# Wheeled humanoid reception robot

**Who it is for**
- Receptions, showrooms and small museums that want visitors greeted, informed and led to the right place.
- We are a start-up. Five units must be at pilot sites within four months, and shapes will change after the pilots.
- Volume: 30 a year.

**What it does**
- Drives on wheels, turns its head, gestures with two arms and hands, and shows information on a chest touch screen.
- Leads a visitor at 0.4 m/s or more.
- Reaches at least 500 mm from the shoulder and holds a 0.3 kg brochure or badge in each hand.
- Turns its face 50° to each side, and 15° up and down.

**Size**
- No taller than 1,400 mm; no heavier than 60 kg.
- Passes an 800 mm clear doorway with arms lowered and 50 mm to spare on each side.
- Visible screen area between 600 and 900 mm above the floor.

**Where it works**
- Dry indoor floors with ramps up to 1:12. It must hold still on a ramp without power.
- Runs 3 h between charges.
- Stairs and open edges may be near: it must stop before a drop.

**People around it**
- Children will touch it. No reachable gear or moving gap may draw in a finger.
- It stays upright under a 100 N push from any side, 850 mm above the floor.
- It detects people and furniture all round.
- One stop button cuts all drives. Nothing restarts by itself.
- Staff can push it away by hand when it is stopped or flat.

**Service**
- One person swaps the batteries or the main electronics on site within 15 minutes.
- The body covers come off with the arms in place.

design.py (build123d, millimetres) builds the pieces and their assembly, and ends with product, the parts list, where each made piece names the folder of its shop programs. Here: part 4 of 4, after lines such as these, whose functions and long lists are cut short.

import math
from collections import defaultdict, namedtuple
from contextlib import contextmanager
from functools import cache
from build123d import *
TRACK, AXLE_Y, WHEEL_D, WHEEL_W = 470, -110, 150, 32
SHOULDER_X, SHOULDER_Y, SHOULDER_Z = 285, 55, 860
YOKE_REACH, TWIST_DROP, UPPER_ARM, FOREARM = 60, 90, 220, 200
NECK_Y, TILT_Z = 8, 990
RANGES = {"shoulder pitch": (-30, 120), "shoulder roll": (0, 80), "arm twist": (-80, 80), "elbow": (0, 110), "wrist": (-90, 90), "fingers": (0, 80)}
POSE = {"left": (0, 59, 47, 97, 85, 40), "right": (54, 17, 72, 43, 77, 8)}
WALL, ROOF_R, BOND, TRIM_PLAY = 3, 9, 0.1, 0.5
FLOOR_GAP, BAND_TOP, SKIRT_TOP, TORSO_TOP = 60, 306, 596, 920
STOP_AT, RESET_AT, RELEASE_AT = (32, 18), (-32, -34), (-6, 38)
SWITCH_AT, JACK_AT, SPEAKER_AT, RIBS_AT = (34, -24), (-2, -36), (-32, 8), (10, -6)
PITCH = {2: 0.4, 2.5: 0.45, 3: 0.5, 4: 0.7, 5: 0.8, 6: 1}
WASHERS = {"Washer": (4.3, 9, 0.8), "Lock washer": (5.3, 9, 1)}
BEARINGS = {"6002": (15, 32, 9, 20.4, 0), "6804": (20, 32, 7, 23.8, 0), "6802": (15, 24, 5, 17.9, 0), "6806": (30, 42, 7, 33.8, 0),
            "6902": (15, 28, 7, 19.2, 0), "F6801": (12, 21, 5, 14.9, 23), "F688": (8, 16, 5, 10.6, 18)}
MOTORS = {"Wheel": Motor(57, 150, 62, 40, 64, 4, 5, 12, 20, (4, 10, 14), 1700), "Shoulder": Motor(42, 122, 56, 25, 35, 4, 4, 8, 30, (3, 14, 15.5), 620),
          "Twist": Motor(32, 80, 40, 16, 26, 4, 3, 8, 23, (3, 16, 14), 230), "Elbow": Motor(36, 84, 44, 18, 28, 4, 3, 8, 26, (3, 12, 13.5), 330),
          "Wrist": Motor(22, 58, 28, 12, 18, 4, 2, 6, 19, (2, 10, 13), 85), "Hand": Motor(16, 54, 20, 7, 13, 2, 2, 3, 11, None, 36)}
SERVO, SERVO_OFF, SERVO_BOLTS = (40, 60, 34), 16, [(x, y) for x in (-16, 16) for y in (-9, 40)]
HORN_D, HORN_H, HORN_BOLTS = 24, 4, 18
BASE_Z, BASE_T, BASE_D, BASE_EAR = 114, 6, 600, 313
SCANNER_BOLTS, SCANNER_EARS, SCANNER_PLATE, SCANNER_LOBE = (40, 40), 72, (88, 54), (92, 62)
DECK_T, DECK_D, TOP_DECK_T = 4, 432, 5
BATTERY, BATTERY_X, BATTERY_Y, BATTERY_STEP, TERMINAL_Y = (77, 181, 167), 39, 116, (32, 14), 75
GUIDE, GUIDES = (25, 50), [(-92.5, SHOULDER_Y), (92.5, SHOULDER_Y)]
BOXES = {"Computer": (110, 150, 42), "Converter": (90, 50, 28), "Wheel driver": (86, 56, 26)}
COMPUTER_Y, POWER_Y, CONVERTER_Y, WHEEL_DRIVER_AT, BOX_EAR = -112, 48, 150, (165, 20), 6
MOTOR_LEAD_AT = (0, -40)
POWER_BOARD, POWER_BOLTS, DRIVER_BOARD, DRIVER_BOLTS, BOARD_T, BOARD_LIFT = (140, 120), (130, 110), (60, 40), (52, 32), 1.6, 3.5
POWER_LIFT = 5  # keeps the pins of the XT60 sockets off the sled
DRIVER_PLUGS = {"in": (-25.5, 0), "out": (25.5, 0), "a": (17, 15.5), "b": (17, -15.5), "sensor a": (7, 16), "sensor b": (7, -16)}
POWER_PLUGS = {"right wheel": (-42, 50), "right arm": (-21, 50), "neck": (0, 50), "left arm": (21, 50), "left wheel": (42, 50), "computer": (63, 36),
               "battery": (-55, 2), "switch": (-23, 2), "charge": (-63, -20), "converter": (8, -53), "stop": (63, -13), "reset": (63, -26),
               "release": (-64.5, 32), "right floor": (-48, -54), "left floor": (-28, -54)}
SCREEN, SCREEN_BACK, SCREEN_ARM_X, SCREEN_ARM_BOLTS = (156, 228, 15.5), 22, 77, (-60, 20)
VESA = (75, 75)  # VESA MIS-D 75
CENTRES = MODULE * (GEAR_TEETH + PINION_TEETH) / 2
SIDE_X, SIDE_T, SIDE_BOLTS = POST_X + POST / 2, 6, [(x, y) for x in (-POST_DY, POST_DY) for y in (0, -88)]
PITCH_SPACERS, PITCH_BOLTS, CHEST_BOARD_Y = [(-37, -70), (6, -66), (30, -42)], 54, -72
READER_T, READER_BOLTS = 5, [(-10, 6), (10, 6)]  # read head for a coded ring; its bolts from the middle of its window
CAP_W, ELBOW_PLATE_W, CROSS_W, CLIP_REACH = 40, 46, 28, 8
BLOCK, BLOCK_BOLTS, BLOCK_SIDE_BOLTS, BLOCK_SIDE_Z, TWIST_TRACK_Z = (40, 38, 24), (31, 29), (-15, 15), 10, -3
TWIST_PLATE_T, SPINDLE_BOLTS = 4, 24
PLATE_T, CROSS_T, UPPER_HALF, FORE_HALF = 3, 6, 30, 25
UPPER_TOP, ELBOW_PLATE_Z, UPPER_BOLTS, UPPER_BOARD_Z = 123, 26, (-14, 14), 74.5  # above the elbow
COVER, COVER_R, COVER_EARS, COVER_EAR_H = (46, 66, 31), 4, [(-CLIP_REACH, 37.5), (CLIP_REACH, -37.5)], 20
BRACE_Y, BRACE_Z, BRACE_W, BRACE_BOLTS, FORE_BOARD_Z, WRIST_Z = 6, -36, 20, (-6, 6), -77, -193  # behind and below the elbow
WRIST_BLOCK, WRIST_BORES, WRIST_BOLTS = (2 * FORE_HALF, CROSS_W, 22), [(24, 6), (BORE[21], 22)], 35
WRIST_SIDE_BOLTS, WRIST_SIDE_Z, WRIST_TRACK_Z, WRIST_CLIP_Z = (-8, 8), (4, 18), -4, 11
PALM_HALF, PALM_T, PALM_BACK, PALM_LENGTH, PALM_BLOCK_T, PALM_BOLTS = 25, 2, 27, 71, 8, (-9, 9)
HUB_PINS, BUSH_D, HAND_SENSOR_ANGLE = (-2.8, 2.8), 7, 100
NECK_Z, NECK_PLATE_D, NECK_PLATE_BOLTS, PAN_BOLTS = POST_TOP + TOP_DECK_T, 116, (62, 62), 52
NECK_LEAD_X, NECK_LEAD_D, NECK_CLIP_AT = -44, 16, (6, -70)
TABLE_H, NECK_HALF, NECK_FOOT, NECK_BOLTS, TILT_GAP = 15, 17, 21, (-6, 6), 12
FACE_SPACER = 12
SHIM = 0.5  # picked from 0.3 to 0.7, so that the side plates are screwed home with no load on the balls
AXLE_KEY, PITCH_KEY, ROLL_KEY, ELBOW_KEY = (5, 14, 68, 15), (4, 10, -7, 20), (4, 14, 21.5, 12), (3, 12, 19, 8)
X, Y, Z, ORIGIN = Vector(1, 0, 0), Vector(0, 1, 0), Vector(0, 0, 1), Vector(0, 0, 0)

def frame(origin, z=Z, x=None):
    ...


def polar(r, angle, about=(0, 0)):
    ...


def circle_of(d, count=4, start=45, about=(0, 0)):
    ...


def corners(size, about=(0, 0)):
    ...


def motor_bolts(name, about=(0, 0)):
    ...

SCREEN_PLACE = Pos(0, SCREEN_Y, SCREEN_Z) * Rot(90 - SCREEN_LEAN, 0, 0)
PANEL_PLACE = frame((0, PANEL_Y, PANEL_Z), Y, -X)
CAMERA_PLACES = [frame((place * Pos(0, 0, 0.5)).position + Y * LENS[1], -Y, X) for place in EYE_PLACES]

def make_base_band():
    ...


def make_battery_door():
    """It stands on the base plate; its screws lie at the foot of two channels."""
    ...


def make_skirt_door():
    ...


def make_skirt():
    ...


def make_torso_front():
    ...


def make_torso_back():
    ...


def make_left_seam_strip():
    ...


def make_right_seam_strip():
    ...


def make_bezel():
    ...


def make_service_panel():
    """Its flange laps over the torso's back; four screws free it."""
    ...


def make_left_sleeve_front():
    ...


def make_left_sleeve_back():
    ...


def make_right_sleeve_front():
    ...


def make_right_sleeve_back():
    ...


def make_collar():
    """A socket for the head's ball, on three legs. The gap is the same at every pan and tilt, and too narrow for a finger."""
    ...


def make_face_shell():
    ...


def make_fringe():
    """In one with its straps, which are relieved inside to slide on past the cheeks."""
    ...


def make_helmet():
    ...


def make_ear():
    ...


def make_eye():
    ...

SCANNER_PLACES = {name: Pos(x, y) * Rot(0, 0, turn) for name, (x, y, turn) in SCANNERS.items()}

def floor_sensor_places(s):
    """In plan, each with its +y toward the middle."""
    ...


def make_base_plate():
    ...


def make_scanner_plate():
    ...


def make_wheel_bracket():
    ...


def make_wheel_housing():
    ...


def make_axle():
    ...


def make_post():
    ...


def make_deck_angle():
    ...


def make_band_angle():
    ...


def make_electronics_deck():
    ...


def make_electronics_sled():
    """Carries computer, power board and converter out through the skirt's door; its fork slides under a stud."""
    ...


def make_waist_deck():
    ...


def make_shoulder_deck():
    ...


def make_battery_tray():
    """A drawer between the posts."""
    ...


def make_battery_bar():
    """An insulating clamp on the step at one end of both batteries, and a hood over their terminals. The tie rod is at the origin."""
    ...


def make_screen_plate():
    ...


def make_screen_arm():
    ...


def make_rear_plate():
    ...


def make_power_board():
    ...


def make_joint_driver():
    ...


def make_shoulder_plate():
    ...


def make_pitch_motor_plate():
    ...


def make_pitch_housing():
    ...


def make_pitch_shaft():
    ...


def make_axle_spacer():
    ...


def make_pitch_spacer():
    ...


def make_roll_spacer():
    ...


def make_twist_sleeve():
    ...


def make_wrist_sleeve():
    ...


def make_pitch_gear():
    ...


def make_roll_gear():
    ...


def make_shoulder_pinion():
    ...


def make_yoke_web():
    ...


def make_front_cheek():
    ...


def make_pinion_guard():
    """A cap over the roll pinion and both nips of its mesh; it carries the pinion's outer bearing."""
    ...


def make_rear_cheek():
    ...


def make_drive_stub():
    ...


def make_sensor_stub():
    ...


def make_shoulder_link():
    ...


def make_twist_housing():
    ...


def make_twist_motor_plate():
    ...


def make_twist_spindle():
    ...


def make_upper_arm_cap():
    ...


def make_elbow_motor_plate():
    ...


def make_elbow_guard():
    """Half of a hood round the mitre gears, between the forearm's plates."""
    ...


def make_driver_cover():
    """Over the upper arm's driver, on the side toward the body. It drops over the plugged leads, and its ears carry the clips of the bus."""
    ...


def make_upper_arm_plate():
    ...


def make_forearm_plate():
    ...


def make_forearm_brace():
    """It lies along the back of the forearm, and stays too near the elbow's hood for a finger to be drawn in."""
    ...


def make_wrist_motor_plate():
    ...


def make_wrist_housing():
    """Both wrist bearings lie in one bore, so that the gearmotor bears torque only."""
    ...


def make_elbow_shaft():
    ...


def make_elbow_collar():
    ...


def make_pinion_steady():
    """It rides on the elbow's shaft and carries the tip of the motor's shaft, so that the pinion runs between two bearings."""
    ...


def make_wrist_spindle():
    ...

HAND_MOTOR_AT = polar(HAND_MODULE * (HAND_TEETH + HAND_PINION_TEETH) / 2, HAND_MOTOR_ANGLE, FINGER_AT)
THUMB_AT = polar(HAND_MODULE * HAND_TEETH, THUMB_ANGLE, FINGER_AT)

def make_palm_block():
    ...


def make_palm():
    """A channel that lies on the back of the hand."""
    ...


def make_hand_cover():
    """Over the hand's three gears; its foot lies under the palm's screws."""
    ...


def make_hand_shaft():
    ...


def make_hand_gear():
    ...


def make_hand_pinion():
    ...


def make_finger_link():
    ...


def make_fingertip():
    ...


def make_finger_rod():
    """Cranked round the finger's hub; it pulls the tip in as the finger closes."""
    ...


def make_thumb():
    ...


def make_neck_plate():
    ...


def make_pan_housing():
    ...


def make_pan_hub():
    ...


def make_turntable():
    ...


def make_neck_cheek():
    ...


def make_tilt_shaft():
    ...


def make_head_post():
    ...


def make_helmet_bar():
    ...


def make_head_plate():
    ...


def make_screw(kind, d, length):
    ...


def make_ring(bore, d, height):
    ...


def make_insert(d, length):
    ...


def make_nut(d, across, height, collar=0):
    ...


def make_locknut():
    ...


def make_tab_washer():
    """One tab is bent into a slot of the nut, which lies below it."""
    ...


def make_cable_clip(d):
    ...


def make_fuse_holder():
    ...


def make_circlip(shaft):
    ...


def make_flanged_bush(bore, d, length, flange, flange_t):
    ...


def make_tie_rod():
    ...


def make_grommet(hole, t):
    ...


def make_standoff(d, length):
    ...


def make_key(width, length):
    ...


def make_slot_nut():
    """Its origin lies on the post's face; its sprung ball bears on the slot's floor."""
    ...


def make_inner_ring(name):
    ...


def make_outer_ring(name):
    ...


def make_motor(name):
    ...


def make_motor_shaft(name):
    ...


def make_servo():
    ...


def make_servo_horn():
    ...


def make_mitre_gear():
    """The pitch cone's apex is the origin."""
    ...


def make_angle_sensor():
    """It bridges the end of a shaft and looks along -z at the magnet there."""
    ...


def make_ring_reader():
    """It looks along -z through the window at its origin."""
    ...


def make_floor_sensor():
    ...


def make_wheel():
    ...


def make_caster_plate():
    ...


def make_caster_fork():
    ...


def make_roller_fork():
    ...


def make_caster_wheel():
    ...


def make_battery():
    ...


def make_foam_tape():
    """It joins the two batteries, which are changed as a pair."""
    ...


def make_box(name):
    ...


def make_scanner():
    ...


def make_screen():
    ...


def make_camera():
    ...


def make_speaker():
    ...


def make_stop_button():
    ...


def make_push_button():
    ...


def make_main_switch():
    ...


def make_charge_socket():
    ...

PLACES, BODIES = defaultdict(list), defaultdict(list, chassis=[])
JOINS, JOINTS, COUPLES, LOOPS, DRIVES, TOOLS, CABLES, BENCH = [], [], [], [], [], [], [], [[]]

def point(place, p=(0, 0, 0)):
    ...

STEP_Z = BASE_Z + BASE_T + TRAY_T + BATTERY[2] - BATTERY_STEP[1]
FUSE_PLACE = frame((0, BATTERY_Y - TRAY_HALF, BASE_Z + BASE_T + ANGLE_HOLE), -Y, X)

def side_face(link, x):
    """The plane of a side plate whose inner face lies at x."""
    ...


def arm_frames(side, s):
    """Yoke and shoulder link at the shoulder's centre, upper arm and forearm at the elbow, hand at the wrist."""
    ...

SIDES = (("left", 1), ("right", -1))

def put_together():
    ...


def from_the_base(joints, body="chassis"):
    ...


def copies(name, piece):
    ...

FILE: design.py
# ---------------------------------------------------------------- cables
# Free loops of the arm bus: outward, back and up from the shoulder's centre on yoke and link, and from the elbow
YOKE_SLACK = {"left": [(0, 66, -16)], "right": [(-5, 64, -18), (20, 78, 8), (40, 82, 30)]}
SHOULDER_SLACK = {"left": [(14, 100, -30), (4, 100, -62), (-24, 68, -66)], "right": [(62, 76, -20), (46, 68, -68), (8, 62, -66)]}
ELBOW_SLACK = {"left": [(-63, -14, 18), (-77, -44, 38), (-86, -78, 60), (-76, -119, 36), (-52, -104, -6)],
               "right": [(-54, 12, 6), (-52, 34, -20), (-54, 24, -48)]}


def cable(d, *runs):
    """A cable through runs of (body, place, points)."""
    spots = [(body, Vector(point(place, p))) for body, place, points in runs for p in points]
    steps = [(b[1] - a[1]).normalized() for a, b in zip(spots, spots[1:])]
    ways = [steps[0], *((a + b).normalized() for a, b in zip(steps, steps[1:])), steps[-1]]
    CABLES.append({"d": d, "finish": "black rubber",
                   "through": [[body, [round(v, 1) for v in at], [round(v, 2) for v in way]] for (body, at), way in zip(spots, ways)]})


def plug(body, place, at, rise=12):
    return body, place, [(*at, 0), (*at, rise)]


def into(run):
    return run[0], run[1], run[2][::-1]


def chest_board(s):
    return frame((s * (SIDE_X + SIDE_T + BOARD_LIFT + BOARD_T), SHOULDER_Y, SHOULDER_Z + CHEST_BOARD_Y), X * s, Y * s)


def wire_body():
    deck, top = BAND_TOP + DECK_T, BASE_Z + BASE_T
    through = lambda *points: ("chassis", Pos(), points)
    power = lambda name: plug("chassis", Pos(0, POWER_Y, deck + POWER_LIFT + BOARD_T), POWER_PLUGS[name], 30)
    panel = lambda at, depth: ("chassis", PANEL_PLACE, [(at[0], at[1] - 30, -80), (*at, -58), (*at, -depth)])
    post_z = STEP_Z + 6
    for s in (1, -1):
        cable(5, through((s * BATTERY_X, BATTERY_Y - TERMINAL_Y - 6, post_z), (s * BATTERY_X, 14, post_z), (s * BATTERY_X, 2, post_z), (s * 34, -16, 258)),
              ("chassis", FUSE_PLACE, [(s * 10, 55, 7), (s * 10, 35, 7)]))
        cable(5, through(*((s * BATTERY_X, y, post_z) for y in (BATTERY_Y + TERMINAL_Y + 6, 218, 228)), (s * BATTERY_X - 24, 245 + 3 * s, post_z - 8),
                         (-125, 205 + 8 * s, 268), (-148 - 4 * s, 110, 275), (-146 - 4 * s, 82, 301), (-130, 74 + 4 * s, 345), (-78, 54, 368 + 4 * s)),
              into(power("battery")))
    for side, s in SIDES:
        x, y = s * WHEEL_DRIVER_AT[0], WHEEL_DRIVER_AT[1]
        cable(6, power(f"{side} wheel"), through((s * 80, 66, 380), (s * 138, 35, 335), (s * 140, -5, 250), (s * 95, -36, 180), (s * 26, -36, 160),
                                                 (s * 8, -36, top), (s * 18, -20, 88), (s * 60, 60, 90), (x - s * 30, y + 66, 98), (x, y + 46, 102), (x, y + 28, 102)))
        cable(6, through((x, y - 28, 102), (x - s * 6, y - 50, 100), (s * 110, -48, 84), (s * 50, -48, 76), (s * 25, -70, WHEEL_D / 2),
                         (s * 25, AXLE_Y + 27.8, WHEEL_D / 2)))
        runs = ([(7, -66, 100), (10, -95, 108), (14, -130, 109), (44, -190, 102), (52, -255, 102)],
                [(14, -62, 100), (18, -95, 108), (24, -130, 109), (56, -172, 104), (170, -186, 102), (208, -178, 106)],
                [(16, -12, 99), (56, 84, 106), (130, 112, 106), (240, 90, 104)],
                [(8, -12, 100), (50, 150, 102), (66, 225, 104), (112, 240, 106)])
        for k, (sensor, angle, run) in enumerate(zip(floor_sensor_places(s), (-65, -35, 55, 75), runs)):
            u, v = polar(13.5, angle, MOTOR_LEAD_AT)
            lane = -12 - 4 * k
            cable(3, power(f"{side} floor"),
                  through((-80, lane, 365 + 2 * s), (-132 - 2 * s, lane, 325), (-126 - 2 * s, lane - 12, 240), (-30, v, 185 + s * u / 3), (s * u, v, 145), (s * u, v, top),
                          (s * u, v, BASE_Z - 4), *((s * x, y, z) for x, y, z in run)), ("chassis", sensor, [(0, 18, 103), (0, 6, 102)]))
        cable(5, power(f"{side} arm"), through((s * 55, 82, 450), (s * 55, 78, 620), (s * 95, 55 - s * 25, 720), (s * 132, 55 - s * 25.5, 765)),
              into(plug("chassis", chest_board(s), DRIVER_PLUGS["in"], 14)))
    servo, socket = NECK_Y + SERVO_OFF + SERVO[1] / 2, NECK_Z - SERVO[2] / 2

    def up_the_neck(u, v):
        """Through the grommet, with slack for the pan, and through the clip on the cheek."""
        x, y, z = -NECK_HALF - CROSS_T - 4.5 + u, NECK_Y + NECK_CLIP_AT[0] - CLIP_REACH + v, TILT_Z + NECK_CLIP_AT[1]
        return (through((-34 + u, 36 + v, 850), *((NECK_LEAD_X + 2 * u, NECK_Y + 2 * v, NECK_Z + rise) for rise in (-14, 6))),
                ("neck", Pos(), [(x - 7, y, z - 17), (x, y, z - 5), (x, y, z + 5), (x, y, z + 35)]))

    cable(4, power("neck"), through((0, 85, 600), (0, 84, 750), (0, 108, 800), (0, 104, 845), (8, servo + 22, socket), (8, servo, socket)))
    cable(3, through((-10, servo, socket), (-14, servo + 14, socket), (-28, servo + 10, socket - 6)), *up_the_neck(0, 1.8),
          ("neck", Pos(), [(-28, 40, 980), (-14, 66, 1000), (14, 84, 1012), (46, 70, 1014), (52, 46, 1005), (52, NECK_Y + SERVO[0] / 2, 1005)]))
    cable(7, power("switch"), through((-30, 60, 450), (-34, 70, 600)), panel(SWITCH_AT, 24))
    cable(3, power("release"), through((-36, 84, 450), (-8, 72, 600)), panel(RELEASE_AT, 20))
    cable(4, power("stop"), through((30, 50, 450), (-20, 60, 600)), panel(STOP_AT, 40))
    cable(3, power("reset"), through((40, 44, 450), (20, 56, 600)), panel(RESET_AT, 20))
    cable(4, power("charge"), through((-20, 50, 450), (10, 70, 600)), panel(JACK_AT, 13))
    cable(5, power("converter"), through((8, 40, 392), (10, 105, 372), (10, 114, deck + 22), (10, CONVERTER_Y - 25, deck + 12)))
    back = COMPUTER_Y + BOXES["Computer"][1] / 2
    port = lambda x: through((x, back, deck + 20), (x, back + 13, deck + 22), (x, back + 22, deck + 55))
    cable(5, port(48), through((70, 30, 395), (66, 95, 380), (34, 114, deck + 24), (32, CONVERTER_Y - 25, deck + 12)))
    cable(4, port(34), through((52, 40, 375)), into(power("computer")))
    cable(7, port(0), through((4, 18, 480), (12, 30, 600), (6, 0, 670)), ("chassis", SCREEN_PLACE, [(0, -20, -62), (0, 0, -40), (0, 0, -SCREEN_BACK)]))
    cable(3, port(20), through((30, 40, 480), (32, 65, 600)), panel(SPEAKER_AT, 20))
    scanner_runs = {"front": ((0, -51), [(0, -68, 99), (0, -110, 108)]), "rear": ((0, -28), [(0, -8, 100)])}
    scanner_runs |= {side: ((s * 3.5, -43), [(s * 18, -40, 98), (s * 50, -26, 106), (s * 150, -22, 110), (s * 212, -18, 108)]) for side, s in SIDES}
    for k, (name, ((x, y), run)) in enumerate(scanner_runs.items()):
        lane = -35 - 5 * k
        cable(4, port(-34 - 6 * k), through((-100, lane, 378), (-145, lane, 320), (-120, lane - 15, 200), (x - 10, y, 160), (x, y, top), (x, y, BASE_Z - 4), *run),
              ("chassis", SCANNER_PLACES[name], [(-4 * x, 38, 102), (-4 * x, 26, 100)]))
    for s, camera in zip((1, -1), CAMERA_PLACES):
        cable(3, port(-18 + 6 * s), through((-14 + 2 * s, 40, 480), (-8 + 2 * s, 50, 600), (-10 + 2 * s, 70, 750), (-12 + 2 * s, 108, 800), (-14 + 2 * s, 104, 838),
                                            (-30 + 2 * s, 74, 848)), *up_the_neck(1.6 * s, -1),
              ("head", Pos(), [(-34 + 2 * s, -4, 985), (-38 + 8 * s, -35, 1005), (-16 + 41 * s, -60, 1020)]), ("head", camera, [(0, -6, -28), (0, 0, -12)]))


def wire_arm(side, s):
    shoulder, link, upper, elbow, wrist = arm_frames(side, s)
    outward = lambda body, place: lambda *points: (f"{side} {body}", place, [(s * x, y, z) for x, y, z in points])
    yoke, top, arm, fore = outward("yoke", shoulder), outward("shoulder", link), outward("upper arm", upper), outward("forearm", elbow)
    chest = lambda *points: ("chassis", frame((s * SIDE_X, SHOULDER_Y, SHOULDER_Z), X * s, Y * s), points)
    lift = BOARD_LIFT + BOARD_T
    first = lambda name: plug("chassis", chest_board(s), DRIVER_PLUGS[name], 14)
    cover = side_face(upper, -s * UPPER_HALF) * Pos(0, UPPER_BOARD_Z, PLATE_T)
    second = lambda name: plug(f"{side} upper arm", cover * Pos(0, 0, lift) * Rot(0, 0, -90), DRIVER_PLUGS[name], 10)
    third = lambda name: plug(f"{side} forearm", elbow * frame((s * (FORE_HALF - lift), 0, FORE_BOARD_Z), -X * s, -Z), DRIVER_PLUGS[name])
    rear, front = "ab"[::s]

    def clipped(way):
        """Out through the cover's upper or lower end, and its clip."""
        return arm(*((-UPPER_HALF - PLATE_T - COVER_EAR_H - 3.5, 0, UPPER_BOARD_Z + way * (COVER_EARS[0][1] + z)) for z in (-6, -3, 4, 8)))

    def slotted(way, high):
        """Out through the cover's rear or front side."""
        return arm(*((-UPPER_HALF - PLATE_T - high, way * (COVER[0] / 2 + y), UPPER_BOARD_Z) for y in (-3, 3)))

    def hollow_shaft(u, v):
        return chest((22 + 2 * u, -104, 24), (24 + 2 * u, -112, -10), (26 + 2 * u, -85, -41), (26 + 2 * u, -40, -42), (14 + u, v - 8, -52),
                     (u, v, -38), (u, v, -20), (u, v, 20), (u, v, 110), (u, v, 134))

    cable(3, first("a"), chest((-8, -100, 26), (-18, -110, -10), (-22, -95, -125), (-22.5, -78, -143), (-22.5, -63, -143)))
    cable(2, first("sensor a"), chest((30, -102, 28), (38, -104, -8), (41, -54, -12), (36, -35, -16), (27, -27, -17.5), (22.3, -22.3, -17.5)))
    cable(3, first("b"), hollow_shaft(3, 1.8), yoke((-40, 14, 2), (-38, 36, 4), (-36, 74, 40), (-28, 88, CENTRES), (-19, 88, CENTRES)))
    cable(2, first("sensor b"), hollow_shaft(3, -2), yoke((-40, 14, -4), (-36, 38, -6), (-14, 54, -2), (0, 48, 0), (0, 39.5, 0)))
    cable(5, first("out"), hollow_shaft(-2, 0), yoke((-36, 4, -18), (-30, 24, -42), *YOKE_SLACK[side]), top(*SHOULDER_SLACK[side]),
          arm((-57, 2, 134)), into(clipped(1)), into(second("in")))
    cable(3, second(front), arm((-57, 12, 65)), slotted(1, 24.5), arm((-55, 33, 86), (-50, 22, 116)), top((-46, 6, -66), (-28, -4, -30), (-25, -4, 6), (-14, 0, 14)))
    cable(2, second(f"sensor {front}"), slotted(1, 20), arm((-50, 31, 84), (-44, 22, 112)), top((-40, 16, -88), (-34, 2, -87), (-BLOCK[0] / 2 - READER_T, 0, 3 - TWIST_DROP)))
    tail = ELBOW_PLATE_Z + CROSS_T + MOTORS["Elbow"].length - 4
    cable(3, second(rear), arm((-57, -12, 65)), slotted(-1, 24.5), arm((-46, -34, 84), (-14, -33, tail - 6), (0, -26, tail), (0, -16, tail)))
    cable(2, second(f"sensor {rear}"), slotted(-1, 20), arm((-42, -31, 72), (0, -24, 66), (32, -26, 58), (41, -14, 40), (46, -2, 6), (UPPER_HALF + PLATE_T + 4.5, 0, 0)))
    cable(5, second("out"), clipped(-1),
          arm(*ELBOW_SLACK[side]), fore((-44, 38, -36), (-28, 36, -20), (-12, 23, -20)),
          fore(*((-CLIP_REACH, BRACE_Y + CROSS_T + 3.5, BRACE_Z + z) for z in (7, 3, -12)), (-12, 12, -62)), into(third("in")))
    cable(3, third(rear), fore((-4, -8, -94), (0, 0, -102), (0, 0, WRIST_Z + WRIST_BLOCK[2] + TWIST_PLATE_T + MOTORS["Wrist"].length)))
    cable(2, third(f"sensor {rear}"), fore((-4, -17, -100), (0, -16.5, -160), (0, -16.5, WRIST_Z + WRIST_TRACK_Z + 9)))
    end, held = PALM_HALF - MOTORS["Hand"].length, lambda *points: (f"{side} hand", wrist, points)
    for d, name, x, rise, last in ((3, front, -CLIP_REACH, 0, [(end - 12, *HAND_MOTOR_AT), (end, *HAND_MOTOR_AT)]),
                                   (2, f"sensor {front}", 4 - CLIP_REACH, 3, [(-47, 10, -36), (-44, -8, -47), (-35, *THUMB_AT)])):
        cable(d, third(name), fore((-4 - rise, 14, -104), *((x, CROSS_W / 2 + 2.5, WRIST_Z + WRIST_CLIP_Z + z) for z in (30, 5, -6)), (-12 + rise, 30 + rise, -197)),
              held((s * 34, 26 + rise, 8), (0, 42 + rise, -8), (-36 - rise, 34 + rise, -26), *last))


# ---------------------------------------------------------------- parts list
WHITE, BLUE, BRIGHT, BLACK = "#f2f1ee paint", "#0a50f0 paint", "anodised aluminium", "black paint"
MADE = [
    ("ABS", WHITE, "Base band, Torso front, Torso back, Bezel, Service panel, Ear, Face shell, Helmet"),
    ("ABS", BLUE, "Skirt, Fringe"),
    ("ABS", "white plastic", "Left seam strip, Right seam strip"),
    ("PA12", WHITE, "Battery door, Collar"),
    ("PA12", BLUE, "Skirt door, Left sleeve front, Left sleeve back, Right sleeve front, Right sleeve back"),
    ("acrylic", "#15123c plastic", "Eye"),
    ("PA12", "black plastic", "Finger link, Fingertip, Thumb, Hand cover, Elbow guard, Battery bar"),
    ("aluminium 6061-T6", "aluminium", "Base plate, Electronics deck, Waist deck, Shoulder deck, Electronics sled, Screen plate, Screen arm, Rear plate, "
     "Shoulder plate, Pitch motor plate, Neck plate, Neck cheek, Head post, Head plate, Helmet bar, Scanner plate, "
     "Wheel housing, Pitch housing, Pan housing, Turntable"),
    ("aluminium 6061-T6", BRIGHT, "Yoke web, Front cheek, Rear cheek, Shoulder link, Twist housing, Twist motor plate, Upper arm cap, Upper arm plate, "
     "Elbow motor plate, Forearm plate, Forearm brace, Wrist motor plate, Wrist housing, Pinion guard"),
    ("aluminium 6061-T6", BLACK, "Palm block"),
    ("aluminium 5052-H32", BLACK, "Palm"),
    ("aluminium 6063-T6", "aluminium", "Post, Deck angle, Band angle"),
    ("mild steel S235", "black paint", "Wheel bracket, Battery tray"),
    ("steel C45", "nickel steel", "Pitch gear, Roll gear, Shoulder pinion"),
    ("stainless steel 303", "stainless steel", "Axle, Axle spacer, Pitch shaft, Pitch spacer, Drive stub, Sensor stub, Roll spacer, Twist spindle, Elbow shaft, "
     "Elbow collar, Twist sleeve, Wrist sleeve, Wrist spindle, Hand shaft, Tilt shaft"),
    ("stainless steel 304", "stainless steel", "Finger rod"),
    ("brass C360", "brass", "Hand gear, Hand pinion"),
    ("FR4", "green plastic", "Power board"),
    ("FR4", "#35608c plastic", "Joint driver"),
    ("PA12", "grey plastic", "Driver cover"),
    ("phosphor bronze", "bronze", "Pinion steady"),
    ("aluminium 6061-T6", "aluminium", "Pan hub"),
]
MOTOR_NAMES = {"Wheel": "brushless planetary gear motor 57 mm 24 V 60 W 50:1 with Hall encoder and power-off brake 0.1 N m",
               "Shoulder": "planetary gear motor 42 mm 24 V 30 W 256:1", "Twist": "planetary gear motor 32 mm 24 V 9 W 264:1",
               "Elbow": "planetary gear motor 36 mm 24 V 14 W 264:1, output in two ball races", "Wrist": "planetary gear motor 22 mm 24 V 4 W 198:1",
               "Hand": "planetary gear motor 16 mm 24 V 1.5 W 304:1"}


def threads(d, points, z0, z1, male=False, pitch=None):
    return [{"male": male, "d": d, "pitch": pitch or PITCH[d], "from": [x, y, z0], "to": [x, y, z1]} for x, y in points]


def bought(name, finish, grams, material="steel", **more):
    return {"bought": name, "finish": finish, "material": material, "grams": grams, **more}


def parts_list():
    axis = [(0, 0)]
    pieces = {name: {"folder": name.lower().replace(" ", "_"), "material": material, "finish": finish}
              for material, finish, names in MADE for name in names.split(", ")}
    for name in PLACES:
        kind, _, size = name.rpartition(" ")
        standard = {"Cap screw": "ISO4762", "Button screw": "ISO7380", "Sunk screw": "ISO10642", "Set screw": "ISO4026", "Pin": "ISO2338"}
        if kind in standard:
            pieces[name] = {"bought": f"{standard[kind]} {size}"}
        elif kind == "Grooved pin":  # drawn without its grooves
            d, length = map(int, size.split("x"))
            pieces[name] = bought(f"grooved pin DIN 1473 {d} x {length}", "steel", round(d * d * length * 0.006, 2))
    for width, length, _, _ in (AXLE_KEY, PITCH_KEY, ROLL_KEY, ELBOW_KEY):
        pieces[f"Key {width}x{length}"] = bought(f"square-ended parallel key JIS B 1301 {width} x {width} x {length}", "steel", round(width * width * length * 0.0073, 1))
    for d, length, grams in ((3, 16, 3), (4, 20, 2.5), (4, 40, 4.5), (4, 100, 11)):
        pieces[f"Standoff M{d}x{length}"] = bought(f"hexagon standoff M{d} x {length}, male and female", "aluminium", grams, "aluminium",
                                                   threads=threads(d, axis, 0, -6, True) + threads(d, axis, length, length - 10))
    for size, (bore, outside, width, middle, flange) in BEARINGS.items():  # two plain rings, without balls and shields
        for ring, (d0, d1) in (("inner", (bore, middle)), ("outer", (middle, outside))):
            own = bought(f"{'flanged ' * bool(flange)}ball bearing {size}ZZ {bore} x {outside} x {width}", "steel", round((d1 ** 2 - d0 ** 2) * width * 0.0044, 1))
            pieces[f"Bearing {size} {ring}"] = own if flange or size == "6806" else {"bought": f"BEARING {size}"}
    for name, m in MOTORS.items():  # each shaft is drawn in one with its key
        shaft = round(m.shaft ** 2 * (m.reach + 8) * 0.0065, 1)
        pieces[f"{name} motor"] = bought(MOTOR_NAMES[name], "#2c2c32 paint", m.grams - shaft, threads=threads(m.thread, motor_bolts(name), 0, -2.5 * m.thread))
        pieces[f"{name} motor shaft"] = bought(MOTOR_NAMES[name], "steel", shaft)
    servo, caster = "RS-485 bus servo 24 V 6 N m with absolute encoder", "swivel caster 75 mm, polyurethane, 50 kg"
    roller = "rigid caster 75 mm, black polyurethane, 102 high, 50 kg"
    return pieces | {
        "Neck servo": bought(servo, "black plastic", 120, "aluminium", threads=threads(3, SERVO_BOLTS, 0, -9)),
        "Neck servo horn": bought(servo, "aluminium", 10, "aluminium", threads=threads(2.5, circle_of(HORN_BOLTS), HORN_H, -2)),
        "Caster plate": bought(caster, "zinc steel", 150),
        "Caster fork": bought(caster, "zinc steel", 220),
        "Caster wheel": bought(caster, "grey plastic", 110, "TPU"),
        "Roller fork": bought(roller, "blackened steel", 230),
        "Roller": bought(roller, "black plastic", 110, "TPU"),
        "Wheel": bought("drive wheel 150 x 32, grey rubber on an aluminium hub, bore 15 with keyway", "#8c8c8c plastic", 560, "aluminium"),  # tyre and hub in one
        "Mitre gear": bought("mitre gear module 2, 20 teeth, face 10, case-hardened steel, bore 8 with keyway", "steel", 82),
        "Thrust bush": bought("flanged bronze bush 16 x 18 x 4, flange 24 x 1", "bronze", 3.6, "phosphor bronze"),
        "Shim 8": bought("shim ring 8 x 10 x 0.5, from a set of 0.3 to 0.7", "steel", 0.1),
        "Shim 12": bought("shim ring 12 x 14 x 0.5, from a set of 0.3 to 0.7", "steel", 0.2),
        "Locknut": bought("slotted locknut KM4 M20 x 1", "steel", 19, threads=threads(20, axis, 0, 6, pitch=1)),
        "Tab washer": bought("tab washer MB4", "steel", 3.5),
        "Lock washer M5": bought("serrated lock washer 5.3 x 9 x 1", "zinc steel", 0.3),
        "Washer M4": {"bought": "ISO7089 M4"},
        "Rubber washer": bought("self-adhesive rubber washer 4.3 x 14 x 2", "black rubber", 0.5, "rubber"),
        "Palm bush": bought("flanged bronze bush 5 x 7 x 3", "bronze", 0.9, "phosphor bronze"),
        "Finger pad": bought("self-adhesive rubber pad 8 x 1.5", "black rubber", 0.1, "rubber"),
        "Sled stud": bought("flanged nylon bush 4.3 x 8 x 4.5, flange 16", "white plastic", 0.6, "PA6"),
        "Foam tape": bought("double-sided foam tape 100 x 120 x 1", "black rubber", 1, "foam"),
        "Glide": bought("self-adhesive nylon glide 12 x 3", "white plastic", 0.4, "PA6"),
        "Cable clip 3": bought("nylon P-clip for a 3 mm cable", "black plastic", 0.3, "PA6"),
        "Cable clip 5": bought("nylon P-clip for a 5 mm cable", "black plastic", 0.4, "PA6"),
        "Cable clip 7": bought("nylon P-clip for a 7 mm bundle", "black plastic", 0.5, "PA6"),
        "Fuse holder": bought("blade fuse 30 A 32 V in a covered holder", "black plastic", 14, "PA6"),
        "Guide bush": bought("nylon spacer 6.2 x 25 x 50", "white plastic", 26, "PA6"),
        "Locking nut M5": {"bought": "ISO7040 M5"},
        "Wrist circlip": bought("circlip DIN 471 12 x 1", "blackened steel", 0.5, "spring steel", flexible=True),
        "Circlip": bought("circlip DIN 471 15 x 1", "blackened steel", 0.7, "spring steel", flexible=True),
        "End washer": bought("washer DIN 440 5.5 x 18 x 2", "zinc steel", 3.6),
        "Slot nut": bought("T-slot nut M5 with spring ball, slot 6", "zinc steel", 3, threads=threads(5, axis, -0.4, -5)),
        "Tie rod": {"bought": "ROD M5x170"},
        "Nut M5": {"bought": "ISO4032 M5"},
        "Grommet 36": bought("cable grommet for a 36 mm hole", "black rubber", 2, "rubber"),
        "Grommet 16": bought("cable grommet for a 16 mm hole", "black rubber", 0.5, "rubber"),
        "Insert M3": {"bought": "INSERT M3x6"},
        "Insert M4": {"bought": "INSERT M4x8"},
        "Board spacer": bought("nylon spacer 2.7 x 5 x 3.5", "white plastic", 0.1, "PA6"),
        "Spacer 5x5": bought("nylon spacer 2.7 x 5 x 5", "white plastic", 0.1, "PA6"),
        "Spacer 8x12": bought("spacer sleeve 4.3 x 8 x 12", "aluminium", 1.2, "aluminium"),
        "Spacer 6x12": bought("spacer sleeve 3.2 x 6 x 12", "aluminium", 0.7, "aluminium"),
        "Magnet 4x2": bought("sensor magnet 4 x 2, NdFeB, diametrically magnetised", "nickel steel", 0.2),
        "Magnet 6x3": bought("sensor magnet 6 x 3, NdFeB, diametrically magnetised", "nickel steel", 0.6),
        "Pitch ring magnet": bought("coded ring magnet 40 x 50 x 2", "dark grey plastic", 6, "ferrite"),
        "Twist ring magnet": bought("coded ring magnet 32 x 38 x 4", "dark grey plastic", 4, "ferrite"),
        "Wrist ring magnet": bought("coded ring magnet 20 x 26 x 4", "dark grey plastic", 3, "ferrite"),
        "Angle sensor": bought("on-axis absolute magnetic angle sensor 5 V 0.05 W", "black plastic", 3, "PBT-GF30"),
        "Ring reader": bought("off-axis absolute magnetic sensor for a coded ring, 5 V 0.1 W", "black plastic", 3, "PBT-GF30"),
        "Floor sensor": bought("infrared floor sensor 24 V 0.5 W, range 200, NPN output", "black plastic", 12, "PBT-GF30"),
        "Battery": bought("sealed lead-acid battery 12 V 15 Ah", "dark grey plastic", 4900, "ABS"),
        "Computer": bought("fanless computer 12 V 20 W with RS-485, eight USB ports and audio", "black paint", 900, "aluminium"),
        "Converter": bought("DC-DC converter 24 V to 12 V 8 A", "aluminium", 220, "aluminium"),
        "Wheel driver": bought("brushless motor driver 24 V 10 A with RS-485, braking chopper, brake output and a separate brake release input", "black paint", 170, "aluminium"),
        "Laser scanner": bought("360 degree laser range scanner 5 V 2.5 W", "black plastic", 160, "aluminium", threads=threads(4, corners(SCANNER_BOLTS), 0, -8)),
        "Screen": bought("10.1 inch touch screen 12 V 6 W", "#a08f62 plastic", 620, threads=threads(4, corners(VESA), 0, 7)),
        "Camera": bought("USB camera 1280 x 720 with microphone and 4-way 1.25 mm socket, 5 V 1 W", "black plastic", 10, "ABS"),
        "Speaker": bought("speaker 50 mm 8 ohm 3 W", "black plastic", 55),
        "Stop button": bought("latching mushroom stop button 22 mm, two normally closed contacts, 24 V 3 A", "red plastic", 40, "PA6", threads=threads(22, axis, 0, -14, True, 1)),
        "Stop button nut": bought("knurled ring nut M22 x 1", "black plastic", 3, "PA6", threads=threads(22, axis, 0, 6, pitch=1)),
        "Reset button": bought("snap-in push button 16 mm, normally open, 24 V 1 A", "blue plastic", 6, "PA6"),
        "Brake release button": bought("snap-in push button 16 mm, normally open, 24 V 2 A", "yellow plastic", 6, "PA6"),
        "Main switch": bought("snap-in rocker switch 24 V 25 A", "black plastic", 16, "PA6"),
        "Charge socket": {"bought": "JACK 5.5x2.1"},  # its third lug is a contact that the plug opens
        "Socket nut": {"bought": "ISO4035 M8x1"},
    }


def gesture(seconds, left, right, pan=0, tilt=0, **more):
    move = {f"{side} {name}": to - now for side, angles in (("left", left), ("right", right)) for name, to, now in zip(RANGES, angles, POSE[side])}
    return {"move": {**move, "neck pan": pan, "neck tilt": tilt, **more}, "seconds": seconds}


if __name__ == "__main__":
    put_together()
    assembly = Compound(children=[
        *copies("Base band", make_base_band()),  # Base band
        *copies("Torso front", make_torso_front()),  # Torso front
        *copies("Torso back", make_torso_back()),  # Torso back
        *copies("Bezel", make_bezel()),  # Bezel
        *copies("Service panel", make_service_panel()),  # Service panel
        *copies("Ear", make_ear()),  # Ear
        *copies("Face shell", make_face_shell()),  # Face shell
        *copies("Helmet", make_helmet()),  # Helmet
        *copies("Skirt", make_skirt()),  # Skirt
        *copies("Fringe", make_fringe()),  # Fringe
        *copies("Left seam strip", make_left_seam_strip()),  # Left seam strip
        *copies("Right seam strip", make_right_seam_strip()),  # Right seam strip
        *copies("Battery door", make_battery_door()),  # Battery door
        *copies("Collar", make_collar()),  # Collar
        *copies("Skirt door", make_skirt_door()),  # Skirt door
        *copies("Left sleeve front", make_left_sleeve_front()),  # Left sleeve front
        *copies("Left sleeve back", make_left_sleeve_back()),  # Left sleeve back
        *copies("Right sleeve front", make_right_sleeve_front()),  # Right sleeve front
        *copies("Right sleeve back", make_right_sleeve_back()),  # Right sleeve back
        *copies("Eye", make_eye()),  # Eye
        *copies("Finger link", make_finger_link()),  # Finger link
        *copies("Fingertip", make_fingertip()),  # Fingertip
        *copies("Thumb", make_thumb()),  # Thumb
        *copies("Hand cover", make_hand_cover()),  # Hand cover
        *copies("Elbow guard", make_elbow_guard()),  # Elbow guard
        *copies("Battery bar", make_battery_bar()),  # Battery bar
        *copies("Base plate", make_base_plate()),  # Base plate
        *copies("Electronics deck", make_electronics_deck()),  # Electronics deck
        *copies("Waist deck", make_waist_deck()),  # Waist deck
        *copies("Shoulder deck", make_shoulder_deck()),  # Shoulder deck
        *copies("Electronics sled", make_electronics_sled()),  # Electronics sled
        *copies("Screen plate", make_screen_plate()),  # Screen plate
        *copies("Screen arm", make_screen_arm()),  # Screen arm
        *copies("Rear plate", make_rear_plate()),  # Rear plate
        *copies("Shoulder plate", make_shoulder_plate()),  # Shoulder plate
        *copies("Pitch motor plate", make_pitch_motor_plate()),  # Pitch motor plate
        *copies("Neck plate", make_neck_plate()),  # Neck plate
        *copies("Neck cheek", make_neck_cheek()),  # Neck cheek
        *copies("Head post", make_head_post()),  # Head post
        *copies("Head plate", make_head_plate()),  # Head plate
        *copies("Helmet bar", make_helmet_bar()),  # Helmet bar
        *copies("Scanner plate", make_scanner_plate()),  # Scanner plate
        *copies("Wheel housing", make_wheel_housing()),  # Wheel housing
        *copies("Pitch housing", make_pitch_housing()),  # Pitch housing
        *copies("Pan housing", make_pan_housing()),  # Pan housing
        *copies("Pan hub", make_pan_hub()),  # Pan hub
        *copies("Turntable", make_turntable()),  # Turntable
        *copies("Yoke web", make_yoke_web()),  # Yoke web
        *copies("Front cheek", make_front_cheek()),  # Front cheek

        *copies("Rear cheek", make_rear_cheek()),  # Rear cheek
        *copies("Shoulder link", make_shoulder_link()),  # Shoulder link
        *copies("Twist housing", make_twist_housing()),  # Twist housing
        *copies("Twist motor plate", make_twist_motor_plate()),  # Twist motor plate
        *copies("Upper arm cap", make_upper_arm_cap()),  # Upper arm cap
        *copies("Upper arm plate", make_upper_arm_plate()),  # Upper arm plate
        *copies("Elbow motor plate", make_elbow_motor_plate()),  # Elbow motor plate
        *copies("Forearm plate", make_forearm_plate()),  # Forearm plate
        *copies("Forearm brace", make_forearm_brace()),  # Forearm brace
        *copies("Wrist motor plate", make_wrist_motor_plate()),  # Wrist motor plate
        *copies("Wrist housing", make_wrist_housing()),  # Wrist housing
        *copies("Pinion guard", make_pinion_guard()),  # Pinion guard
        *copies("Palm block", make_palm_block()),  # Palm block
        *copies("Palm", make_palm()),  # Palm
        *copies("Post", make_post()),  # Post
        *copies("Deck angle", make_deck_angle()),  # Deck angle
        *copies("Band angle", make_band_angle()),  # Band angle
        *copies("Wheel bracket", make_wheel_bracket()),  # Wheel bracket
        *copies("Battery tray", make_battery_tray()),  # Battery tray
        *copies("Pitch gear", make_pitch_gear()),  # Pitch gear
        *copies("Roll gear", make_roll_gear()),  # Roll gear
        *copies("Shoulder pinion", make_shoulder_pinion()),  # Shoulder pinion
        *copies("Axle", make_axle()),  # Axle
        *copies("Axle spacer", make_axle_spacer()),  # Axle spacer
        *copies("Pitch shaft", make_pitch_shaft()),  # Pitch shaft
        *copies("Pitch spacer", make_pitch_spacer()),  # Pitch spacer
        *copies("Drive stub", make_drive_stub()),  # Drive stub
        *copies("Sensor stub", make_sensor_stub()),  # Sensor stub
        *copies("Roll spacer", make_roll_spacer()),  # Roll spacer
        *copies("Twist spindle", make_twist_spindle()),  # Twist spindle
        *copies("Elbow shaft", make_elbow_shaft()),  # Elbow shaft
        *copies("Elbow collar", make_elbow_collar()),  # Elbow collar
        *copies("Twist sleeve", make_twist_sleeve()),  # Twist sleeve
        *copies("Wrist sleeve", make_wrist_sleeve()),  # Wrist sleeve
        *copies("Wrist spindle", make_wrist_spindle()),  # Wrist spindle
        *copies("Hand shaft", make_hand_shaft()),  # Hand shaft
        *copies("Tilt shaft", make_tilt_shaft()),  # Tilt shaft
        *copies("Finger rod", make_finger_rod()),  # Finger rod
        *copies("Hand gear", make_hand_gear()),  # Hand gear
        *copies("Hand pinion", make_hand_pinion()),  # Hand pinion
        *copies("Power board", make_power_board()),  # Power board
        *copies("Joint driver", make_joint_driver()),  # Joint driver
        *copies("Driver cover", make_driver_cover()),  # Driver cover
        *copies("Pinion steady", make_pinion_steady()),  # Pinion steady
        *copies("Angle sensor", make_angle_sensor()),  # Angle sensor
        *copies("Battery", make_battery()),  # Battery
        *copies("Bearing 6002 inner", make_inner_ring("6002")),  # Bearing 6002 inner
        *copies("Bearing 6002 outer", make_outer_ring("6002")),  # Bearing 6002 outer
        *copies("Bearing 6802 inner", make_inner_ring("6802")),  # Bearing 6802 inner
        *copies("Bearing 6802 outer", make_outer_ring("6802")),  # Bearing 6802 outer
        *copies("Bearing 6804 inner", make_inner_ring("6804")),  # Bearing 6804 inner
        *copies("Bearing 6804 outer", make_outer_ring("6804")),  # Bearing 6804 outer
        *copies("Bearing 6806 inner", make_inner_ring("6806")),  # Bearing 6806 inner
        *copies("Bearing 6806 outer", make_outer_ring("6806")),  # Bearing 6806 outer
        *copies("Bearing 6902 inner", make_inner_ring("6902")),  # Bearing 6902 inner
        *copies("Bearing 6902 outer", make_outer_ring("6902")),  # Bearing 6902 outer
        *copies("Bearing F6801 inner", make_inner_ring("F6801")),  # Bearing F6801 inner
        *copies("Bearing F6801 outer", make_outer_ring("F6801")),  # Bearing F6801 outer
        *copies("Bearing F688 inner", make_inner_ring("F688")),  # Bearing F688 inner
        *copies("Bearing F688 outer", make_outer_ring("F688")),  # Bearing F688 outer
        *copies("Board spacer", make_ring(2.7, 5, BOARD_LIFT)),  # Board spacer
        *copies("Brake release button", make_push_button()),  # Brake release button
        *copies("Button screw M3x10", make_screw("Button", 3, 10)),  # Button screw M3x10
        *copies("Button screw M3x20", make_screw("Button", 3, 20)),  # Button screw M3x20
        *copies("Button screw M3x6", make_screw("Button", 3, 6)),  # Button screw M3x6
        *copies("Button screw M3x8", make_screw("Button", 3, 8)),  # Button screw M3x8
        *copies("Button screw M4x10", make_screw("Button", 4, 10)),  # Button screw M4x10
        *copies("Button screw M4x12", make_screw("Button", 4, 12)),  # Button screw M4x12
        *copies("Button screw M4x16", make_screw("Button", 4, 16)),  # Button screw M4x16
        *copies("Button screw M4x20", make_screw("Button", 4, 20)),  # Button screw M4x20
        *copies("Button screw M4x6", make_screw("Button", 4, 6)),  # Button screw M4x6
        *copies("Button screw M4x8", make_screw("Button", 4, 8)),  # Button screw M4x8
        *copies("Button screw M5x10", make_screw("Button", 5, 10)),  # Button screw M5x10
        *copies("Button screw M5x12", make_screw("Button", 5, 12)),  # Button screw M5x12
        *copies("Button screw M5x16", make_screw("Button", 5, 16)),  # Button screw M5x16
        *copies("Cable clip 3", make_cable_clip(3)),  # Cable clip 3
        *copies("Cable clip 5", make_cable_clip(5)),  # Cable clip 5
        *copies("Cable clip 7", make_cable_clip(7)),  # Cable clip 7
        *copies("Camera", make_camera()),  # Camera
        *copies("Cap screw M2.5x10", make_screw("Cap", 2.5, 10)),  # Cap screw M2.5x10
        *copies("Cap screw M2.5x20", make_screw("Cap", 2.5, 20)),  # Cap screw M2.5x20
        *copies("Cap screw M2.5x8", make_screw("Cap", 2.5, 8)),  # Cap screw M2.5x8
        *copies("Cap screw M2x5", make_screw("Cap", 2, 5)),  # Cap screw M2x5
        *copies("Cap screw M2x6", make_screw("Cap", 2, 6)),  # Cap screw M2x6
        *copies("Cap screw M2x8", make_screw("Cap", 2, 8)),  # Cap screw M2x8
        *copies("Cap screw M3x10", make_screw("Cap", 3, 10)),  # Cap screw M3x10
        *copies("Cap screw M3x12", make_screw("Cap", 3, 12)),  # Cap screw M3x12
        *copies("Cap screw M3x25", make_screw("Cap", 3, 25)),  # Cap screw M3x25
        *copies("Cap screw M4x10", make_screw("Cap", 4, 10)),  # Cap screw M4x10
        *copies("Cap screw M4x12", make_screw("Cap", 4, 12)),  # Cap screw M4x12
        *copies("Cap screw M4x16", make_screw("Cap", 4, 16)),  # Cap screw M4x16
        *copies("Cap screw M4x8", make_screw("Cap", 4, 8)),  # Cap screw M4x8
        *copies("Cap screw M5x16", make_screw("Cap", 5, 16)),  # Cap screw M5x16
        *copies("Cap screw M5x20", make_screw("Cap", 5, 20)),  # Cap screw M5x20
        *copies("Cap screw M6x10", make_screw("Cap", 6, 10)),  # Cap screw M6x10
        *copies("Cap screw M6x55", make_screw("Cap", 6, 55)),  # Cap screw M6x55
        *copies("Caster fork", make_caster_fork()),  # Caster fork
        *copies("Caster plate", make_caster_plate()),  # Caster plate
        *copies("Caster wheel", make_caster_wheel()),  # Caster wheel
        *copies("Charge socket", make_charge_socket()),  # Charge socket
        *copies("Circlip", make_circlip(15)),  # Circlip
        *copies("Computer", make_box("Computer")),  # Computer
        *copies("Converter", make_box("Converter")),  # Converter
        *copies("Elbow motor", make_motor("Elbow")),  # Elbow motor
        *copies("Elbow motor shaft", make_motor_shaft("Elbow")),  # Elbow motor shaft
        *copies("End washer", make_ring(5.5, 18, 2)),  # End washer
        *copies("Finger pad", make_ring(0, 8, 1.5)),  # Finger pad
        *copies("Floor sensor", make_floor_sensor()),  # Floor sensor
        *copies("Foam tape", make_foam_tape()),  # Foam tape
        *copies("Fuse holder", make_fuse_holder()),  # Fuse holder
        *copies("Glide", make_ring(0, 12, WALL)),  # Glide
        *copies("Grommet 16", make_grommet(NECK_LEAD_D, PLATE_T)),  # Grommet 16
        *copies("Grommet 36", make_grommet(36, BASE_T)),  # Grommet 36
        *copies("Grooved pin 2x10", make_ring(0, 2, 10)),  # Grooved pin 2x10
        *copies("Grooved pin 3x20", make_ring(0, 3, 20)),  # Grooved pin 3x20
        *copies("Guide bush", make_ring(6.2, *GUIDE)),  # Guide bush
        *copies("Hand motor", make_motor("Hand")),  # Hand motor
        *copies("Hand motor shaft", make_motor_shaft("Hand")),  # Hand motor shaft
        *copies("Insert M3", make_insert(3, 6)),  # Insert M3
        *copies("Insert M4", make_insert(4, 8)),  # Insert M4
        *copies("Key 3x12", make_key(3, 12)),  # Key 3x12
        *copies("Key 4x10", make_key(4, 10)),  # Key 4x10
        *copies("Key 4x14", make_key(4, 14)),  # Key 4x14
        *copies("Key 5x14", make_key(5, 14)),  # Key 5x14
        *copies("Laser scanner", make_scanner()),  # Laser scanner
        *copies("Lock washer M5", make_ring(*WASHERS["Lock washer"])),  # Lock washer M5
        *copies("Locking nut M5", make_nut(5, 8, 4.7, 1.5)),  # Locking nut M5
        *copies("Locknut", make_locknut()),  # Locknut
        *copies("Magnet 4x2", make_ring(0, 4, 2)),  # Magnet 4x2
        *copies("Magnet 6x3", make_ring(0, 6, 3)),  # Magnet 6x3
        *copies("Main switch", make_main_switch()),  # Main switch
        *copies("Mitre gear", make_mitre_gear()),  # Mitre gear
        *copies("Neck servo", make_servo()),  # Neck servo
        *copies("Neck servo horn", make_servo_horn()),  # Neck servo horn
        *copies("Nut M5", make_nut(5, 8, 4.7)),  # Nut M5
        *copies("Palm bush", make_flanged_bush(5, BUSH_D, PALM_T, 10, 1)),  # Palm bush
        *copies("Pin 2x10", make_ring(0, 2, 10)),  # Pin 2x10
        *copies("Pin 2x6", make_ring(0, 2, 6)),  # Pin 2x6
        *copies("Pin 3x10", make_ring(0, 3, 10)),  # Pin 3x10
        *copies("Pin 3x55", make_ring(0, 3, 55)),  # Pin 3x55
        *copies("Pin 5x30", make_ring(0, 5, 30)),  # Pin 5x30
        *copies("Pin 6x12", make_ring(0, 6, 12)),  # Pin 6x12
        *copies("Pitch ring magnet", make_ring(40, 50, 2)),  # Pitch ring magnet
        *copies("Reset button", make_push_button()),  # Reset button
        *copies("Ring reader", make_ring_reader()),  # Ring reader
        *copies("Roller", make_caster_wheel()),  # Roller
        *copies("Roller fork", make_roller_fork()),  # Roller fork
        *copies("Rubber washer", make_ring(4.3, 14, 2)),  # Rubber washer
        *copies("Screen", make_screen()),  # Screen
        *copies("Set screw M2x3", make_screw("Set", 2, 3)),  # Set screw M2x3
        *copies("Set screw M3x6", make_screw("Set", 3, 6)),  # Set screw M3x6
        *copies("Shim 12", make_ring(12.1, 14, SHIM)),  # Shim 12
        *copies("Shim 8", make_ring(8.1, 10, SHIM)),  # Shim 8
        *copies("Shoulder motor", make_motor("Shoulder")),  # Shoulder motor
        *copies("Shoulder motor shaft", make_motor_shaft("Shoulder")),  # Shoulder motor shaft
        *copies("Sled stud", make_flanged_bush(4.3, 8, 4.5, 16, 2)),  # Sled stud
        *copies("Slot nut", make_slot_nut()),  # Slot nut
        *copies("Socket nut", make_nut(8, 13, 4)),  # Socket nut
        *copies("Spacer 5x5", make_ring(2.7, 5, POWER_LIFT)),  # Spacer 5x5
        *copies("Spacer 6x12", make_ring(3.2, 6, TILT_GAP)),  # Spacer 6x12
        *copies("Spacer 8x12", make_ring(4.3, 8, FACE_SPACER)),  # Spacer 8x12
        *copies("Speaker", make_speaker()),  # Speaker
        *copies("Standoff M3x16", make_standoff(3, 16)),  # Standoff M3x16
        *copies("Standoff M4x100", make_standoff(4, 100)),  # Standoff M4x100
        *copies("Standoff M4x20", make_standoff(4, 20)),  # Standoff M4x20
        *copies("Standoff M4x40", make_standoff(4, 40)),  # Standoff M4x40
        *copies("Stop button", make_stop_button()),  # Stop button
        *copies("Stop button nut", make_ring(22, 29, 6)),  # Stop button nut
        *copies("Sunk screw M3x10", make_screw("Sunk", 3, 10)),  # Sunk screw M3x10
        *copies("Sunk screw M3x12", make_screw("Sunk", 3, 12)),  # Sunk screw M3x12
        *copies("Sunk screw M3x8", make_screw("Sunk", 3, 8)),  # Sunk screw M3x8
        *copies("Tab washer", make_tab_washer()),  # Tab washer
        *copies("Thrust bush", make_flanged_bush(16, 18, 3, 24, 1)),  # Thrust bush
        *copies("Tie rod", make_tie_rod()),  # Tie rod
        *copies("Twist motor", make_motor("Twist")),  # Twist motor
        *copies("Twist motor shaft", make_motor_shaft("Twist")),  # Twist motor shaft
        *copies("Twist ring magnet", make_ring(32.1, 38, 4)),  # Twist ring magnet
        *copies("Washer M4", make_ring(*WASHERS["Washer"])),  # Washer M4
        *copies("Wheel", make_wheel()),  # Wheel
        *copies("Wheel driver", make_box("Wheel driver")),  # Wheel driver
        *copies("Wheel motor", make_motor("Wheel")),  # Wheel motor
        *copies("Wheel motor shaft", make_motor_shaft("Wheel")),  # Wheel motor shaft
        *copies("Wrist circlip", make_circlip(12)),  # Wrist circlip
        *copies("Wrist motor", make_motor("Wrist")),  # Wrist motor
        *copies("Wrist motor shaft", make_motor_shaft("Wrist")),  # Wrist motor shaft
        *copies("Wrist ring magnet", make_ring(20.1, 26, 4)),  # Wrist ring magnet
    ])

    product = {
        "name": "Wheeled humanoid reception robot",
        "yearly": 30,
        "pieces": parts_list(),
        "bodies": BODIES,
        "joins": JOINS,
        "joints": from_the_base(JOINTS),  # the ranges are the controller's, which must also keep the hands off the body
        "couples": COUPLES,
        "loops": LOOPS,
        "drives": DRIVES,
        "tools": TOOLS,
        "rolls": {"along": [0, -1, 0], "wheels": [["left wheel", "Wheel-1"], ["right wheel", "Wheel-2"],
                                                  ["left caster wheel", "Caster wheel-1"], ["right caster wheel", "Caster wheel-2"]]},
        # 24 V battery rail: two 12 V 15 Ah batteries with a 30 A fuse between them, then a 25 A fuse and the main switch.
        #   The charge socket feeds it through a blocking diode and a 3 A fuse, so its pin is dead.
        # 24 V logic rail, 5 A fuse: through a transistor, which the power board's supervisor opens under 21.5 V. All loads are then off.
        #   The eight floor sensors (0.5 A fuse) report to the supervisor by the floor leads.
        # 24 V motor rail, 17 A: through two relays in series. The reset button pulls them in; they hold themselves, each through its own
        #   contact of the stop button, and through the charge socket's contact. The precharge is switched, and passes the stop button too.
        #   The supervisor tries both relays at each start, and drops them when the stop button's contacts disagree, the computer falls
        #   silent, the battery is low, or the floor drops away.
        #   Each wheel motor, its Hall encoder and its brake (3.8 A, 7.5 A peak): its wheel driver, by the wheel lead; 7.5 A fuse.
        #   Each arm (3.8 A, 6 A peak, 5 A fuse): the arm bus, from the chest driver through the hollow shaft to upper arm driver and forearm driver.
        #   Chest driver: pitch and roll motors (2 A each). Upper arm driver: twist (0.75 A) and elbow (1.1 A). Forearm driver: wrist (0.33 A)
        #   and hand (0.12 A). Each channel chops at that limit, measures its current, and reads its joint's absolute sensor.
        #   Both neck servos, with their own drivers and encoders (2 A, 3 A fuse): the neck bus. Each bus is 24 V, ground and an RS-485 pair.
        # 12 V, 8 A, from the converter on the logic rail: computer and screen, by their leads.
        # 5 V, 0.5 A, from a regulator on each joint driver: its logic and its two sensors. 5 V, 50 mA, on the power board: the supervisor.
        # From the computer: the four scanners and both cameras by USB, speaker by its lead, RS-485 to the power board, which biases the pair.
        # Finished leads pass every way: the plugs of arm bus (6 x 10), motor (6 x 8) and sensor (5 x 8) the pitch shaft's bore, in that order,
        #   and those of servo and cameras the neck's grommet. An arm's three leads are threaded and plugged to the chest driver before
        #   the torso is shut; their outer ends plug into the arm once it is bolted on.
        # There are no fans: air rises from under the rim to the vents in the skirt's door.
        # Without power the brakes hold each wheel with 5 N m, and the gearheads hold the arms, or let them sink slowly.
        # 24 V brake release, 2 A fuse: from the battery through the button on the service panel and a fifth core in each wheel lead to the
        #   wheel drivers' release inputs. It feeds the brakes only, so that a stopped, flat or switched-off robot can be pushed by hand.
        "cables": CABLES,  # each is one round lead; its cores, plugs, ring terminals and cable ties aren't drawn
        "order": BENCH[0],
        "show": [
            gesture(1.3, (10, 12, 0, 40, 0, 10), (10, 12, 0, 40, 0, 10), tilt=18, roll=300),
            gesture(1.6, (10, 12, 0, 40, 0, 60), (95, 30, -25, 80, 80, 0), pan=-25, tilt=-8, roll=300),
            gesture(0.7, (10, 12, 0, 40, 0, 60), (95, 30, 30, 80, 80, 0), pan=-25, tilt=-8, roll=300),
            gesture(1.5, (70, 65, -20, 10, -40, 0), (25, 15, 20, 95, 0, 75), pan=50, roll=300),
            gesture(1.3, POSE["left"], POSE["right"], roll=650),
        ],
        "spec": {"grams": 46000, "volts": 24, "size": [None, None, 1250]},
    }
